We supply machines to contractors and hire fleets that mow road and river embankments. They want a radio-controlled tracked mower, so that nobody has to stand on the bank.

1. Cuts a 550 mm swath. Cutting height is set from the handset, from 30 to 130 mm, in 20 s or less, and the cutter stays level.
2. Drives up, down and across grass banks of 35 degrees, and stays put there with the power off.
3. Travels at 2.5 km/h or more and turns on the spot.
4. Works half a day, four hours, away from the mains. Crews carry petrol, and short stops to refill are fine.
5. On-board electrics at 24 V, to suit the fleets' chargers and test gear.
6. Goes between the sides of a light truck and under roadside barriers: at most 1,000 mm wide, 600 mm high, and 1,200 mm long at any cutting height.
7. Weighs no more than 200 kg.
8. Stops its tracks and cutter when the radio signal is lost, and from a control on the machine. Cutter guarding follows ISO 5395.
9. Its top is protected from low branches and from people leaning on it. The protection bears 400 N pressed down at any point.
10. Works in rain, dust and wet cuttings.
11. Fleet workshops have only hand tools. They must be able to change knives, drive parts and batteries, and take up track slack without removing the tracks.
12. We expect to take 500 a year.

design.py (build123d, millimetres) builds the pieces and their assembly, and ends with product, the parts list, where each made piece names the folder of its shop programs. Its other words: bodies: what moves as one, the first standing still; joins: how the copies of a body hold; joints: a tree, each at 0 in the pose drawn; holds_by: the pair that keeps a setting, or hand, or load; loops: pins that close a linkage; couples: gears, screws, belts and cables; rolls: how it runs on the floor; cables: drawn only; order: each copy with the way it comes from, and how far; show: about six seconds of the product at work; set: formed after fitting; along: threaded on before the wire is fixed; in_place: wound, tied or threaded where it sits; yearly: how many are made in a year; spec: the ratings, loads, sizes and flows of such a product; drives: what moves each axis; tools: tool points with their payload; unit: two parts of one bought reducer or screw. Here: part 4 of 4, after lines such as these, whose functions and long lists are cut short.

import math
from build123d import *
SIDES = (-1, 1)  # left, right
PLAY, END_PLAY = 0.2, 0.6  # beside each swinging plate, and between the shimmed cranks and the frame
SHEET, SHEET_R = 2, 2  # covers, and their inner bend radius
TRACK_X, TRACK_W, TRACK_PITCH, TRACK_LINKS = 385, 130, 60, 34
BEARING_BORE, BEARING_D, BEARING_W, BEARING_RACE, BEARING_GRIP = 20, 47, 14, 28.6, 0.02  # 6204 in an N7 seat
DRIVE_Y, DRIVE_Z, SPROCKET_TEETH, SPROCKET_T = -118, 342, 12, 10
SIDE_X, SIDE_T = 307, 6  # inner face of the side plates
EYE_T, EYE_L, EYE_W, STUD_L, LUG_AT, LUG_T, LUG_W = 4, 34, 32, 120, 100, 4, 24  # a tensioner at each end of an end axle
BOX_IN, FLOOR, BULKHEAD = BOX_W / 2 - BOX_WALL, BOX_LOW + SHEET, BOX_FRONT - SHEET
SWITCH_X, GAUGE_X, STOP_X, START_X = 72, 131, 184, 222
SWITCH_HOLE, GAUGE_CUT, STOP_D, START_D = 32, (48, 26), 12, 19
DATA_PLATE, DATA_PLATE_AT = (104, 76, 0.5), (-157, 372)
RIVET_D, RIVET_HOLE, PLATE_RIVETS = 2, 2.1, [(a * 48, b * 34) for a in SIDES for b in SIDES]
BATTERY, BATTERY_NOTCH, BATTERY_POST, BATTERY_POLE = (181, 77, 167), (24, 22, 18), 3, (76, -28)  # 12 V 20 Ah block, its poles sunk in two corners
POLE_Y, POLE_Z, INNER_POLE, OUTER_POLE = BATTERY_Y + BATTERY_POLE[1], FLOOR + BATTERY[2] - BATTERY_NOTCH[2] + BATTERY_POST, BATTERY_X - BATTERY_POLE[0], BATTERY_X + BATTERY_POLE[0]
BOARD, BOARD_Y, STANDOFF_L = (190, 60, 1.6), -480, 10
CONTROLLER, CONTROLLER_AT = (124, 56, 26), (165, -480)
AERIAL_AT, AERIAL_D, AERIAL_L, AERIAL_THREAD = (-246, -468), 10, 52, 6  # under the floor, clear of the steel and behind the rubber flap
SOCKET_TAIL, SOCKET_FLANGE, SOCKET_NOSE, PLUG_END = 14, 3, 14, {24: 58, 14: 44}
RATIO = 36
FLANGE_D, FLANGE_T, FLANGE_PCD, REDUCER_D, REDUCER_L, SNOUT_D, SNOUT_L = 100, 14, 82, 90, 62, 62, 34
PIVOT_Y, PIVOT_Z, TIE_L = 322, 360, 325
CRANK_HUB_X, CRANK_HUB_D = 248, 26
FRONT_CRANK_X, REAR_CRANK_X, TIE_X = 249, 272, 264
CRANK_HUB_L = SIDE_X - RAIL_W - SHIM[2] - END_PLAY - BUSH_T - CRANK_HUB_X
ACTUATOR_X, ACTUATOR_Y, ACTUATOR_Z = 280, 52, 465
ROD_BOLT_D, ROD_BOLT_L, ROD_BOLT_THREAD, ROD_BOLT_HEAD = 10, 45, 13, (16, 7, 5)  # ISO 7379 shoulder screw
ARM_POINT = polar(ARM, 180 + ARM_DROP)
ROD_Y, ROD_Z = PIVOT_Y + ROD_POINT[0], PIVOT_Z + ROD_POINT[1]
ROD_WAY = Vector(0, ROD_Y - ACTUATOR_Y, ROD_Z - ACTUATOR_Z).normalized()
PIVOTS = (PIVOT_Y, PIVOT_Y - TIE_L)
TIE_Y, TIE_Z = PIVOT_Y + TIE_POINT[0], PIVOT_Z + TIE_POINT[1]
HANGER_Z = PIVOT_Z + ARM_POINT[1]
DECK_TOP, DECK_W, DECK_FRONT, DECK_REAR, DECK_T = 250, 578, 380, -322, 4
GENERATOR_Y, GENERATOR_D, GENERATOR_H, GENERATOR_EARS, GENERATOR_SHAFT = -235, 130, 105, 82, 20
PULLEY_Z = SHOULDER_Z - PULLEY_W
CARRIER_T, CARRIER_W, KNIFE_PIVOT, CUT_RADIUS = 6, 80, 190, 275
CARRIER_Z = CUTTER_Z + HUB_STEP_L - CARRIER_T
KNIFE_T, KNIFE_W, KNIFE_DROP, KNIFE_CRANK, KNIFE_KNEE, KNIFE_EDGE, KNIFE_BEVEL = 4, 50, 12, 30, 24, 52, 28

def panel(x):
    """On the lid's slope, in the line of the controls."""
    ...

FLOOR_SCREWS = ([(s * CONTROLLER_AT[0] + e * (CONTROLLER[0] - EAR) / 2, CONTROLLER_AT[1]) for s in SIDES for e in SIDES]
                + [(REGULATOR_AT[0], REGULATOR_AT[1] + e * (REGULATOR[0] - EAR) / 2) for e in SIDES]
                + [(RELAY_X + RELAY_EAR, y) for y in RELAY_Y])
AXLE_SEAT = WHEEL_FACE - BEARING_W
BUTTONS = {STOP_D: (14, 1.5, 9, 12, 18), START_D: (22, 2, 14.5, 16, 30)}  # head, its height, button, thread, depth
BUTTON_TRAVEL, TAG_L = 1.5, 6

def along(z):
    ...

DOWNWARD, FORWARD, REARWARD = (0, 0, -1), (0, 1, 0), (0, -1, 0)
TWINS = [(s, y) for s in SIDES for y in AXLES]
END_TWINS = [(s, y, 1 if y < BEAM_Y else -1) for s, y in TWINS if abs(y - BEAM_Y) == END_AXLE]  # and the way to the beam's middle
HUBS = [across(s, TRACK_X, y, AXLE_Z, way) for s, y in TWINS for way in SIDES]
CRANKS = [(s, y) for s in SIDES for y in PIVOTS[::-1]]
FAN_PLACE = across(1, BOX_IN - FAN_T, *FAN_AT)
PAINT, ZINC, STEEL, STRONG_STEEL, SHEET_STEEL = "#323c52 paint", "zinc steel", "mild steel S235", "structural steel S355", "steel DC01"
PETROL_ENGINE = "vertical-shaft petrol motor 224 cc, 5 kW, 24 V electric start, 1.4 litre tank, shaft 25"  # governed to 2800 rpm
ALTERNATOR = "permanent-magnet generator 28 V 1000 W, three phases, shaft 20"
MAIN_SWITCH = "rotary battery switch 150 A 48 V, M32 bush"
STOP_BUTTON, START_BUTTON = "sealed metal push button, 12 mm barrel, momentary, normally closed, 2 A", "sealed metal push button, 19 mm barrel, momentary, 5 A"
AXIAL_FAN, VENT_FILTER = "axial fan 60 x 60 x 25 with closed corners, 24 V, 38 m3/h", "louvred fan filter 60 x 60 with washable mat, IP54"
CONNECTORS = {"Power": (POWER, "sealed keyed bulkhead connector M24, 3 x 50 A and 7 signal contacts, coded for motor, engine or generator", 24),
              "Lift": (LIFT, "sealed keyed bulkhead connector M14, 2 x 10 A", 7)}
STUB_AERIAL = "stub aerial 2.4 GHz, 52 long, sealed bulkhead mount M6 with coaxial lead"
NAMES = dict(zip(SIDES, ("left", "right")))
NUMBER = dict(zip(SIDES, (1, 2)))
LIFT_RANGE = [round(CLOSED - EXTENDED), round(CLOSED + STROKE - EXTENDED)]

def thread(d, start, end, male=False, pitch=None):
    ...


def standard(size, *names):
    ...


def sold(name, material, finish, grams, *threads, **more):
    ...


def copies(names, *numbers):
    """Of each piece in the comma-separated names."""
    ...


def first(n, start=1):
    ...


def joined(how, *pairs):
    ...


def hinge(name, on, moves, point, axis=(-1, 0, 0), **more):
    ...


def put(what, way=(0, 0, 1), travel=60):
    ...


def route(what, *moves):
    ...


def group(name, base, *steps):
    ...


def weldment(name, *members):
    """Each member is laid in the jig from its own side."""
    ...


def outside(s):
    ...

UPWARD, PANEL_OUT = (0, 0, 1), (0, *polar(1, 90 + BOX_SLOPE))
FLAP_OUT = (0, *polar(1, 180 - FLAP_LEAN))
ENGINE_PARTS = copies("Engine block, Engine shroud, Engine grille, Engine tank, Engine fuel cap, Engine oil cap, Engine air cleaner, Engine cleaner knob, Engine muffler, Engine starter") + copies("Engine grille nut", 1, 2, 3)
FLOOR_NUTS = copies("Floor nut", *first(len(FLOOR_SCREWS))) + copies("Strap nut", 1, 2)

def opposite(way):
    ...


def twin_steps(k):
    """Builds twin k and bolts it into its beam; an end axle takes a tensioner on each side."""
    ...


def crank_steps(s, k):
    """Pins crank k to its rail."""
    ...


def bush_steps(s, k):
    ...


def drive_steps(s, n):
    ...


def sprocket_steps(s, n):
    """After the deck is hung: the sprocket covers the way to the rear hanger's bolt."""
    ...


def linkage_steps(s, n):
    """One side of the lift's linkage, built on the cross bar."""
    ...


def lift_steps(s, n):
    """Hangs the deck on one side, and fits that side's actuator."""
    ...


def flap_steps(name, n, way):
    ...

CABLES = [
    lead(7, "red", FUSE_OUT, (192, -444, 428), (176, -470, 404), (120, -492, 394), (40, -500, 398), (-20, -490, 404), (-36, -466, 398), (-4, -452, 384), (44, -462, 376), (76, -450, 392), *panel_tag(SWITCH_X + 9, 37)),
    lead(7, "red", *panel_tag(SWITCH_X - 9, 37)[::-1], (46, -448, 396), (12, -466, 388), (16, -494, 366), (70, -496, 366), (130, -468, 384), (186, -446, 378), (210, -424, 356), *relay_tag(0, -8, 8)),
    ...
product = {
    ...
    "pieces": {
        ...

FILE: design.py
        "Engine starter": sold(PETROL_ENGINE, "steel", "black paint", 1100),
        "Generator case": sold(ALTERNATOR, "cast aluminium with stator", "aluminium", 2700, *[thread(10, (s * GENERATOR_EARS, 0, 0), (s * GENERATOR_EARS, 0, 14)) for s in SIDES]),
        "Generator rotor": sold(ALTERNATOR, "steel with magnets", "steel", 1700, thread(10, (0, 0, PULLEY_Z + 1 - DECK_TOP), (0, 0, PULLEY_Z + 25 - DECK_TOP))),
        "Battery": sold("sealed AGM lead battery 12 V 20 Ah, 181 x 77 x 167, M5 poles", "lead in ABS", "black plastic", 6000,
                        *[thread(5, (s * BATTERY_POLE[0], BATTERY_POLE[1], POLE_Z - FLOOR), (s * BATTERY_POLE[0], BATTERY_POLE[1], POLE_Z - FLOOR - 12)) for s in SIDES]),
        "Battery link": sold("battery series link 30 mm, M5, 150 A", "copper", "tin", 6),
        "Cable lug": sold("crimp cable lug M5, 16 mm2", "copper", "tin", 4),
        "Main fuse": sold("battery terminal fuse 125 A 58 V", "copper in ceramic", "black plastic", 20),
        "Motor controller": sold("brushless motor controller 24 V, 25 A, 50 A peak, Hall inputs, brake output", "aluminium", "aluminium", 320),
        "Regulator": sold("three-phase rectifier and float charge regulator 27.6 V 35 A", "aluminium", "aluminium", 190),
        "Power relay": sold("power relay 24 V coil, 120 A contact", "nylon and copper", "black plastic", 60),
        "Receiver": sold("radio receiver 2.4 GHz, 6 channels, 5 V, with fail-safe", "ABS", "black plastic", 15),
        "Aerial": sold(STUB_AERIAL, "brass in TPE", "black plastic", 9, thread(AERIAL_THREAD, (0, 0, 0), (0, 0, -9), True, 0.75)),
        "Aerial nut": sold(STUB_AERIAL, "nickel brass", "nickel", 0.5, thread(AERIAL_THREAD, (0, 0, 0), (0, 0, 2), pitch=0.75)),
        "Fuse box": sold("covered two-way fuse box with blade fuses 10 A and 40 A, 32 V", "nylon and copper", "black plastic", 30),
        "Edge seal": sold("self-adhesive EPDM foam channel for 3 mm sheet, 280 long", "foam", "black rubber", 3),
        "Vent grille": sold(VENT_FILTER, "ABS", "black plastic", 16),
        "Vent mat": sold(VENT_FILTER, "foam", "dark grey rubber", 0.4),
        "Fan frame": sold(AXIAL_FAN, "pbt, glass-filled", "black plastic", 38),
        "Fan rotor": sold(AXIAL_FAN, "pbt, glass-filled", "dark grey plastic", 26),
        **{f"{kind} {part}": sold(name, "pa6 with brass contacts", "black plastic", round(grams * share), *threads) for kind, (d, name, grams) in CONNECTORS.items() for part, share, threads in (
            ("socket", 1, [thread(d, (0, 0, a), (0, 0, b), True, 1.5) for a, b in ((0, -SOCKET_TAIL), (SOCKET_FLANGE, SOCKET_FLANGE + SOCKET_NOSE))]),
            ("socket nut", 0.15, [thread(d, (0, 0, 0), (0, 0, 5), pitch=1.5)]),
            ("plug", 1.7, [thread(d, (0, 0, SOCKET_FLANGE + 3), (0, 0, SOCKET_FLANGE + SOCKET_NOSE), pitch=1.5)]))},
        "Main switch body": sold(MAIN_SWITCH, "nylon and copper", "#2c3448 plastic", 70, thread(SWITCH_HOLE, (0, 0, 0), (0, 0, -25), True, 1.5)),
        "Main switch knob": sold(MAIN_SWITCH, "nylon", "#c8284a plastic", 12),
        "Main switch nut": sold(MAIN_SWITCH, "nylon", "black plastic", 4, thread(SWITCH_HOLE, (0, 0, 0), (0, 0, 6), pitch=1.5)),
        "Battery gauge": sold("battery gauge 24 V, snap-in, cut-out 48 x 26", "ABS", "#232a3c plastic", 20),
        "Stop button body": sold(STOP_BUTTON, "stainless steel 304", "stainless steel", 7, thread(STOP_D, (0, 0, 0), (0, 0, -BUTTONS[STOP_D][3]), True, 0.75)),
        "Stop button cap": sold(STOP_BUTTON, "stainless steel 304", "stainless steel", 1.5),
        "Stop button nut": sold(STOP_BUTTON, "nickel brass", "nickel", 1, thread(STOP_D, (0, 0, 0), (0, 0, 2), pitch=0.75)),
        "Start button body": sold(START_BUTTON, "stainless steel 304", "stainless steel", 22, thread(START_D, (0, 0, 0), (0, 0, -BUTTONS[START_D][3]), True, 1)),
        "Start button cap": sold(START_BUTTON, "stainless steel 304", "stainless steel", 3.6),
        "Start button nut": sold(START_BUTTON, "nickel brass", "nickel", 4.2, thread(START_D, (0, 0, 0), (0, 0, 3), pitch=1)),
        "Star knob": sold("star knob 32, M6x12 stud, DIN 6336", "pa6, glass-filled, on steel", "#232a3c plastic", 15, thread(6, (0, 0, 0), (0, 0, -12), True)),
        "Crank bush": sold("flanged composite bush 16 x 18 x 12, flange 24", "mild steel strip with sintered bronze and PTFE lining", "tin-plated steel", 6.3),
        "Drive key": sold("parallel key DIN6885 A 8 x 7 x 40, steel C45", "steel C45", "bright steel", 17),
        "Cutter key": sold("parallel key DIN6885 A 8 x 7 x 50, steel C45", "steel C45", "bright steel", 21),
        "Generator key": sold("parallel key DIN6885 A 6 x 6 x 20, steel C45", "steel C45", "bright steel", 5.3),
        "Clevis pin": sold("clevis pin ISO2341 B 6 x 30, 1.6 mm cross hole, zinc-plated", "free-cutting steel", ZINC, 7.8),
        "Pivot split pin": sold("split pin ISO1234 3.2 x 25, zinc-plated", "mild steel", ZINC, 1.8, set=True),
        "Clevis split pin": sold("split pin ISO1234 1.6 x 12, zinc-plated", "mild steel", ZINC, 0.2, set=True),
        "Rod bolt": sold("shoulder screw ISO7379 10 x 45, M8, class 12.9", "alloy steel", "dark grey zinc flake", 42, thread(8, (0, 0, -ROD_BOLT_L), (0, 0, -ROD_BOLT_L - ROD_BOLT_THREAD), True)),
        "Axle shim": sold("shim washer 13 x 24 x 1", "steel", ZINC, 2.5),
        "Tube plug": sold("ribbed end plug for round tube 20 x 2", "HDPE", "black plastic", 1.5, flexible=True),
        "Pivot shim": sold("shim ring DIN988 16 x 22 x 2", "steel", ZINC, 2.8),
        "Plate rivet": {"bought": f"RIVET {RIVET_D}x{DATA_PLATE[2] + SHEET}", "finish": "aluminium", "set": True},
        "Cable clip": sold("rubber-lined P-clip DIN3016, 10 mm, band 12, for M6", "steel with EPDM lining", "black rubber", 6),
        "Cutter bolt": sold("hexagon bolt 3/8-24 UNF x 1 1/4, grade 8", "alloy steel", ZINC, 25, thread(9.525, (0, 0, 0), (0, 0, -31.75), True, 25.4 / 24)),
        # All hexagon bolts are class 8.8. Screws with no locknut go in with threadlocker, the cutter bolt with the high-strength kind; knobs and terminals go in dry.
        **standard("BEARING 6204-2RS", "Bearing inner ring", "Bearing outer ring"),
        **standard("ISO4017 M12x25", "Axle bolt"), **standard("ISO4017 M10x30", "Hanger bolt"), **standard("ISO4017 M10x25", "End bolt", "Knife bolt"),
        **standard("ISO4017 M10x20", "Engine bolt", "Generator bolt", "Clevis bolt"), **standard("ISO4017 M8x65", "Front foot bolt"),
        **standard("ISO4017 M6x16", "Flap bolt"),
        **standard("ISO4017 M6x12", "Lip screw", "Belt guard bolt"), **standard("ISO4017 M5x10", "Terminal screw"),
        **standard("ISO4762 M8x20", "Rear foot bolt"), **standard("ISO4762 M8x16", "Reducer screw"), **standard("ISO4762 M6x12", "Cover screw", "Strap screw", "Clip screw"),
        **standard("ISO7045 M4x40", "Fan screw"), **standard("ISO7045 M4x16", "Vent screw"), **standard("ISO7045 M4x8", "Floor screw"), **standard("ISO7045 M3x6", "Board screw"),
        **standard("ISO7040 M10", "Hanger nut", "Knife nut"), **standard("ISO7040 M8", "Front foot nut", "Rear foot nut", "Rod nut", "Hook nut", "Swivel nut", "Tie locknut", "Inner stud nut"),
        **standard("ISO7040 M6", "Flap nut"), **standard("ISO10511 M4", "Fan nut", "Vent nut"), **standard("ISO4032 M8", "Tension nut", "Tie nut"),
        **standard("ISO7089 M8", "Rod washer"), **standard("ISO7089 M16", "Pivot washer"), **standard("ISO7089 M12", "Axle washer"), **standard("ISO7089 M10", "Clevis washer", "Hanger washer", "Generator washer", "Knife washer"),
        **standard("CLINCH M6", "Post nut", "Lip nut", "Knob nut", "Strap nut", "Belt guard nut", "Clip nut"), **standard("CLINCH M4", "Floor nut"),
        **standard(f"STANDOFF M3x{STANDOFF_L}", "Standoff"), **standard(f"ROD M8x{STUD_L}", "Tension stud", "Inner stud"),
    },
    "bodies": {
        "chassis": copies("Side plate", 1, 2),
        **{f"{NAMES[s]} sprocket": copies("Reducer output, Drive key, Keyed hub, Sprocket, End washer, End bolt", n) for s, n in NUMBER.items()},
        **{f"{NAMES[s]} rotor": copies("Motor rotor", n) for s, n in NUMBER.items()},
        **{f"wheel {k}": copies("Wheel hub", k) + copies("Wheel, Bearing outer ring", 2 * k - 1, 2 * k) for k in first(len(TWINS))},
        "front cranks": copies("Front crank, Tube plug, Rod boss, Rod bolt, Rod washer, Rod nut", 1, 2) + copies("Cross bar") + copies("Crank hub", 2, 4) + copies("Crank bush", 3, 4, 7, 8),
        **{f"{NAMES[s]} rear crank": copies("Rear crank", n) + copies("Crank hub", 2 * n - 1) + copies("Crank bush", 4 * n - 3, 4 * n - 2) for s, n in NUMBER.items()},
        **{f"{NAMES[s]} tie": copies("Tie rod, Hook nut, Swivel, Swivel nut, Tie nut, Tie locknut", n) for s, n in NUMBER.items()},
        **{f"{NAMES[s]} actuator": copies("Actuator housing, Actuator motor, Actuator wiper, Clevis, Clevis sleeve, Clevis washer, Clevis bolt, Clevis pin, Clevis split pin", n) + copies("Cable tie") * (s > 0)
           for s, n in NUMBER.items()},
        **{f"{NAMES[s]} rod": copies("Actuator rod", n) for s, n in NUMBER.items()},
        "deck": (copies("Deck, Cross rib, Generator case, Belt, Belt guard, Front flap") + ENGINE_PARTS + copies("Hanger, Hanger sleeve, Hanger washer, Hanger bolt, Hanger nut, Belt guard bolt, Belt guard nut", *first(4))
                 + copies("Long rib, Deck patch, Generator washer, Generator bolt, Cable clip, Clip screw, Clip nut", 1, 2) + copies("Engine bolt", 1, 2, 3) + copies("Flap strip", 2) + copies("Flap bolt, Flap nut", *first(5, 6))),
        "cutter": (copies("Engine crankshaft, Cutter key, Engine pulley, Knife carrier, Cutter bolt") + copies("Keyed hub", 3) + copies("End washer", 4)
                   + copies("Knife sleeve, Knife washer, Knife bolt, Knife nut", 1, 2)),
        **{f"{NAMES[s]} knife": copies("Knife", n) for s, n in NUMBER.items()},
        "generator": copies("Generator rotor, Generator key, Generator pulley") + copies("End washer, End bolt", 3),
        "fan": copies("Fan rotor"),
        "switch knob": copies("Main switch knob"),
        "stop button": copies("Stop button cap"),
        "start button": copies("Start button cap"),
    },
    "joins": [
        *[join for s, n in NUMBER.items() for side in [NAMES[s].title()] for join in joined(
            "weld", (f"Side plate-{n}", f"{side} rail-1"), (f"{side} rail-1", "Front member-1"), (f"Side plate-{n}", "Rear member-1"), (f"Side plate-{n}", "Rear member-2"), (f"Side plate-{n}", f"Track beam-{n}"), (f"Side plate-{n}", f"{side} post-1"),
            (f"Side plate-{n}", f"Gusset-{n}"), (f"Track beam-{n}", f"Gusset-{n}"), *[(f"Track beam-{n}", c) for c in copies("Tension lug, Beam rib", 2 * n - 1, 2 * n)],
            ("Deck-1", f"Long rib-{n}"), ("Cross rib-1", f"Long rib-{n}"), ("Box body-1", f"Box wall-{n}"), (f"Box wall-{n}", "Rear member-1"),
            (f"Guard rail-{n}", f"Front leg-{n}"), (f"Guard rail-{n}", f"Rear leg-{n}"), (f"Guard rail-{n}", "Guard bar-1"), (f"Guard rail-{n}", "Guard bar-2"),
            (f"Front leg-{n}", f"Front foot-{n}"), (f"Rear leg-{n}", f"Rear foot-{n}"), (f"Sprocket-{n}", f"Keyed hub-{n}"),
            (f"Front crank-{n}", "Cross bar-1"), (f"Front crank-{n}", f"Rod boss-{n}"), (f"Front crank-{n}", f"Crank hub-{2 * n}"), (f"Rear crank-{n}", f"Crank hub-{2 * n - 1}"))],
        *joined("weld", ("Box body-1", "Rear member-1"), ("Box body-1", "Flap angle-1"), ("Box body-1", "Battery chock-1"), ("Knife carrier-1", "Keyed hub-3")),
        *joined("weld", *[("Deck-1", hanger) for hanger in copies("Hanger", *first(4)) + copies("Cross rib")], *zip(copies("Tension eye", *first(4)), copies("Tension stud", *first(4)))),
        *joined("weld", *[(f"Inner spacer-{TWINS.index((s, y)) + 1}", f"Inner stud-{n}") for n, (s, y, _) in enumerate(END_TWINS, 1)]),
        *[[f"{name}-{k}", f"Wheel hub-{(k + 1) // 2}", how] for name, how in (("Wheel", "weld"), ("Bearing outer ring", "press")) for k in first(len(HUBS))],
        *joined("press", *[(f"Crank bush-{k}", f"Crank hub-{(k + 1) // 2}") for k in first(8)], *[(c, "Cross bar-1") for c in copies("Tube plug", 1, 2)]),
        *joined("press", ("Post nut-1", "Left post-1"), ("Post nut-2", "Right post-1"), *[(c, "Top cover-1") for c in copies("Lip nut", 1, 2)],
                *[(c, "Box body-1") for c in copies("Knob nut, Standoff", *first(6)) + FLOOR_NUTS], *[(c, "Deck-1") for c in copies("Belt guard nut", *first(4)) + copies("Clip nut", 1, 2)]),
        *joined("glue", ("Deck patch-1", "Deck-1"), ("Deck patch-2", "Deck-1"), *[(c, "Box body-1") for c in copies("Receiver, Fuse box") + copies("Lid gasket", 1, 2)],  # all by adhesive tape
                *[(c, other) for c in copies("Battery pad", *first(4)) for other in copies("Battery strap, Terminal cover")]),
        *joined("glue", *zip(copies("Edge seal", 1, 2), copies("Box wall", 1, 2))),
        *joined("stake", *[(c, other) for c in copies("Plate rivet", *first(4)) for other in copies("Box lid, Data plate")]),
        *joined("snap", ("Battery gauge-1", "Box lid-1")),
        *joined("tie", ("Cable tie-1", "Actuator motor-2")),
    ],
    "joints": [  # the end axles' 30 of tension travel and the generator's 45 are bolted fast in use and have no joint
        *[hinge(f"{NAMES[s]} track", "chassis", f"{NAMES[s]} sprocket", (s * TRACK_X, DRIVE_Y, DRIVE_Z)) for s in SIDES],
        *[hinge(f"{NAMES[s]} rotor", "chassis", f"{NAMES[s]} rotor", (s * (SIDE_X - REDUCER_L), DRIVE_Y, DRIVE_Z)) for s in SIDES],
        *[hinge(f"wheel {k}", "chassis", f"wheel {k}", (place * along(AXLE_SEAT + BEARING_W / 2)).position) for k, place in enumerate(HUBS[::2], 1)],
        hinge("front cranks", "chassis", "front cranks", (CRANK_HUB_X + CRANK_HUB_L / 2, PIVOTS[0], PIVOT_Z)),
        hinge("deck", "front cranks", "deck", (FRONT_CRANK_X, PIVOTS[0] + ARM_POINT[0], HANGER_Z)),
        *[hinge(f"{NAMES[s]} rear crank", "chassis", f"{NAMES[s]} rear crank", (s * (CRANK_HUB_X + CRANK_HUB_L / 2), PIVOTS[1], PIVOT_Z)) for s in SIDES],
        *[hinge(f"{NAMES[s]} tie", "front cranks", f"{NAMES[s]} tie", (s * FRONT_CRANK_X, TIE_Y, TIE_Z)) for s in SIDES],
        *[hinge(f"{NAMES[s]} actuator", "chassis", f"{NAMES[s]} actuator", (s * SIDE_X, ACTUATOR_Y, ACTUATOR_Z)) for s in SIDES],
        *[{"name": f"{NAMES[s]} lift", "type": "slide", "on": f"{NAMES[s]} actuator", "moves": f"{NAMES[s]} rod", "at": [s * ACTUATOR_X, ACTUATOR_Y, ACTUATOR_Z], "axis": list(ROD_WAY), "range": LIFT_RANGE} for s in SIDES],
        hinge("cutter", "deck", "cutter", (0, 0, DECK_TOP), DOWNWARD),
        *[hinge(f"{NAMES[s]} knife", "cutter", f"{NAMES[s]} knife", (s * KNIFE_PIVOT, 0, CARRIER_Z), DOWNWARD) for s in SIDES],
        hinge("generator", "deck", "generator", (0, GENERATOR_Y, DECK_TOP), DOWNWARD),
        hinge("fan", "chassis", "fan", FAN_PLACE.position),
        hinge("main switch", "chassis", "switch knob", panel(SWITCH_X).position, PANEL_OUT, range=[0, 90], holds_by=copies("Main switch knob, Main switch body")),
        *[{"name": name, "type": "slide", "on": "chassis", "moves": name, "at": list(panel(x).position), "axis": opposite(PANEL_OUT), "range": [0, BUTTON_TRAVEL], "holds_by": "hand"}  # their own springs return them
          for name, x in (("stop button", STOP_X), ("start button", START_X))],
    ],
    "loops": [loop for s in SIDES for loop in (
        {"between": [f"{NAMES[s]} rod", "front cranks"], "at": [s * ACTUATOR_X, ROD_Y, ROD_Z], "axis": [1, 0, 0]},
        {"between": [f"{NAMES[s]} tie", f"{NAMES[s]} rear crank"], "at": [s * REAR_CRANK_X, TIE_Y - TIE_L, TIE_Z], "axis": [1, 0, 0]},
        {"between": [f"{NAMES[s]} rear crank", "deck"], "at": [s * REAR_CRANK_X, PIVOTS[1] + ARM_POINT[0], HANGER_Z], "axis": [1, 0, 0]})],
    "couples": [
        *[{"follows": f"{NAMES[s]} rotor", "drive": f"{NAMES[s]} track", "ratio": RATIO, "between": copies("Motor rotor, Reducer output", n), "unit": True} for s, n in NUMBER.items()],
        *[{"follows": f"wheel {k}", "drive": f"{NAMES[s]} track", "between": [f"Wheel-{2 * k}", f"Sprocket-{n}"], "belt": f"Track-{n}"}  # the teeth drive the track by its windows
          for s, n in NUMBER.items() for k in first(4, 4 * n - 3)],
        {"follows": "generator", "drive": "cutter", "between": copies("Generator pulley, Engine pulley"), "belt": "Belt-1"},
    ],
    "rolls": {"along": [0, 1, 0], "wheels": []},
    "drives": [
        *[{"joint": f"{NAMES[s]} track", "by": copies("Reducer case, Reducer output", n), "rated": 62, "peak": 124, "speed": 417, "brake": True} for s, n in NUMBER.items()],
        *[{"joint": f"{NAMES[s]} lift", "by": copies("Actuator housing, Actuator rod", n), "rated": 1500, "peak": 1500, "speed": 6, "brake": True} for s, n in NUMBER.items()],  # no brake: the screw locks itself
        {"joint": "cutter", "by": copies("Engine block, Engine crankshaft"), "rated": 14, "peak": 15, "speed": 2800 * 6},
    ],
    "tools": [{"on": "Knife carrier-1", "at": [0, 0, CARRIER_Z - PLAY - KNIFE_T - KNIFE_DROP], "payload_kg": 0}],
    "cables": CABLES,
    "order": [
        group("box", copies("Box body"), put(copies("Knob nut", 1, 2, 3) + copies("Standoff", *first(6)) + FLOOR_NUTS, DOWNWARD, 12), put(copies("Knob nut", 4, 5, 6), FORWARD, 12),
              *[put(copies("Box wall", n), outside(s)) for s, n in NUMBER.items()], put(copies("Flap angle"), DOWNWARD), put(copies("Battery chock"), UPWARD, 220)),
        weldment("chassis", copies("Rear member", 1, 2), *[(copies("Side plate", n), outside(s)) for s, n in NUMBER.items()], (copies("Left rail, Right rail"), FORWARD), (copies("Front member"), FORWARD),
                 *[(copies("Track beam", n), outside(s)) for s, n in NUMBER.items()], *[(copies("Tension lug", 2 * n - 1, 2 * n), outside(s)) for s, n in NUMBER.items()], (copies("Beam rib", *first(4)), DOWNWARD),
                 *[(copies("Gusset", n), outside(s)) for s, n in NUMBER.items()], (copies("Left post, Right post"), UPWARD), (["@box"], REARWARD)),
        {"put": ["@chassis"]}, put(copies("Post nut", 1, 2), DOWNWARD, 12), put(copies("Foot sleeve", *first(4))),
        route(copies("Power socket", *first(4)) + copies("Lift socket", 1, 2), (0, 60, 0), (0, 0, 300)), put(copies("Power socket nut", *first(4)) + copies("Lift socket nut", 1, 2), REARWARD, 200),
        group("linkage", copies("Cross bar"), *[put(copies(name, k), outside(s)) for s, n in NUMBER.items() for name, k in (("Front crank", n), ("Crank hub", 2 * n), ("Rod boss", n))],
              *[step for s, n in NUMBER.items() for step in bush_steps(s, 2 * n) + linkage_steps(s, n)]),
        put(["@linkage"], UPWARD, 300), *[step for k, (s, _) in enumerate(CRANKS, 1) for step in crank_steps(s, k)],
        *[step for s, n in NUMBER.items() for step in drive_steps(s, n)],
        *[step for k in first(len(TWINS)) for step in twin_steps(k)],

        group("deck", copies("Deck"), put(copies("Hanger", *first(4))), put(copies("Cross rib"), DOWNWARD, 120), put(copies("Long rib", 1, 2), DOWNWARD, 120), put(copies("Belt guard nut", *first(4))), put(copies("Clip nut", 1, 2), DOWNWARD),
              put(copies("Deck patch, Cable clip", 1, 2)), put(copies("Clip screw", 1, 2)),
              put(ENGINE_PARTS + copies("Engine crankshaft"), UPWARD, 150), put(copies("Engine bolt", 1, 2, 3), DOWNWARD),
              route(copies("Generator case, Generator rotor"), (0, 0, 300)), put(copies("Generator washer", 1, 2), DOWNWARD), put(copies("Generator bolt", 1, 2), DOWNWARD),
              put(copies("Generator key, Cutter key"), outside(1), 20), put(copies("Generator pulley, Engine pulley"), DOWNWARD, 100), put(copies("End washer", 3), DOWNWARD), put(copies("End bolt", 3), DOWNWARD),
              {"put": copies("Belt"), "in_place": "wound"},  # endless: slipped over the pulleys with the generator slid forward
              put(copies("Belt guard"), DOWNWARD, 120), put(copies("Belt guard bolt", *first(4)), DOWNWARD),
              group("cutter", copies("Knife carrier"), put(copies("Keyed hub", 3)), *[put(copies(name, 1, 2), DOWNWARD) for name in ("Knife sleeve", "Knife", "Knife washer", "Knife bolt")], put(copies("Knife nut", 1, 2))),
              put(["@cutter"], DOWNWARD, 100), put(copies("End washer", 4), DOWNWARD), put(copies("Cutter bolt"), DOWNWARD), *flap_steps("Front flap", 2, FORWARD)),
        put(["@deck"], DOWNWARD, 500),
        *[step for s, n in NUMBER.items() for step in lift_steps(s, n) + sprocket_steps(s, n)],
        {"put": copies("Cable tie"), "in_place": "tied"}, {"put": copies("Track", 1, 2), "in_place": "wound"},  # endless: worked over the wheels with the tensioners slack
        *[route(copies(names, *numbers), (0, 0, 40), (0, -200, 0)) for names, numbers in (("Power relay", (2,)), ("Power relay", (1,)), ("Regulator", (1,)), ("Motor controller", (1, 2)))],
        route(copies("Floor screw", *first(len(FLOOR_SCREWS))), (0, 0, 45), (0, -200, 0)), put(copies("Receiver, Fuse box"), REARWARD, 200),
        put(copies("Aerial"), DOWNWARD), put(copies("Aerial nut"), UPWARD, 20),
        put(copies("Control board"), UPWARD, 220), put(copies("Board screw", *first(6))),
        *[step for s, n in NUMBER.items() for step in (put(copies("Vent mat", n), outside(s), 20), put(copies("Vent grille", n), outside(s), 20))],
        put(copies("Vent screw", *first(4)), outside(-1), 20), put(copies("Vent nut", *first(4)), outside(1), 12),
        put(copies("Fan frame, Fan rotor"), REARWARD, 200), put(copies("Fan screw", *first(4)), outside(1), 45), put(copies("Fan nut", *first(4)), outside(-1), 9),
        *[route(copies("Battery", n), (0, 0, CONTROLLER[2] + 1), (0, -34, 0), (0, 0, 220)) for n in (1, 2)],
        put(copies("Cable lug, Battery link, Main fuse")), put(copies("Terminal screw", *first(4))),
        put(copies("Terminal cover"), UPWARD, 100), put(copies("Battery pad", *first(4))), put(copies("Battery strap"), UPWARD, 220), put(copies("Strap screw", 1, 2)),  # the cover and the pads come in on the strap
        put(copies("Power plug", *first(4)) + copies("Lift plug", 1, 2), FORWARD, 30),
        put(copies("Lid gasket", 1)), put(copies("Lid gasket", 2), REARWARD), put(copies("Edge seal", 1, 2), PANEL_OUT),
        group("cover", copies("Top cover"), put(copies("Lip nut", 1, 2), FORWARD, 10)), put(["@cover"], UPWARD, 100), put(copies("Cover screw", 1, 2)), put(copies("Lip screw", 1, 2), REARWARD, 30),
        weldment("guard", copies("Guard bar", 1, 2), *[(copies("Guard rail", n), outside(s)) for s, n in NUMBER.items()], (copies("Front leg, Rear leg", 1, 2), DOWNWARD), (copies("Front foot, Rear foot", 1, 2), DOWNWARD)),
        route(["@guard"], (0, 40, 0), (0, 0, 200)), put(copies("Front foot bolt", *first(4)), DOWNWARD, 70), put(copies("Front foot nut", *first(4)), UPWARD, 14),
        *[step for s, n in NUMBER.items() for step in (put(copies("Rear foot bolt", 2 * n - 1, 2 * n), outside(s), 25), put(copies("Rear foot nut", 2 * n - 1, 2 * n), outside(-s), 15))],
        *flap_steps("Rear flap", 1, FLAP_OUT),
        group("lid", copies("Box lid"), put(copies("Data plate"), REARWARD), put(copies("Plate rivet", *first(4)), REARWARD, 20), put(copies("Main switch body, Main switch knob"), PANEL_OUT), put(copies("Battery gauge"), PANEL_OUT),
              put(copies("Stop button body, Stop button cap"), PANEL_OUT), put(copies("Start button body, Start button cap"), PANEL_OUT), put(copies("Main switch nut, Stop button nut, Start button nut"), opposite(PANEL_OUT))),
        put(["@lid"], PANEL_OUT, 250), put(copies("Star knob", 1, 2, 3)), put(copies("Star knob", 4, 5, 6), REARWARD),
    ],
    "show": [
        {"move": {"left lift": -55, "right lift": -55, "cutter": 720}, "seconds": 1.5},
        {"move": {"roll": 600, "left track": 300, "right track": 300, "cutter": 2160}, "seconds": 2, "steady": True},
        {"move": {"left lift": 0, "right lift": 0, "cutter": 2880}, "seconds": 1.2},
        {"move": {"roll": 0, "left track": 0, "right track": 0, "cutter": 3600}, "seconds": 1.5},
    ],
    "spec": {"grams": 165000, "size": [900, 960, None], "volts": 24},
}
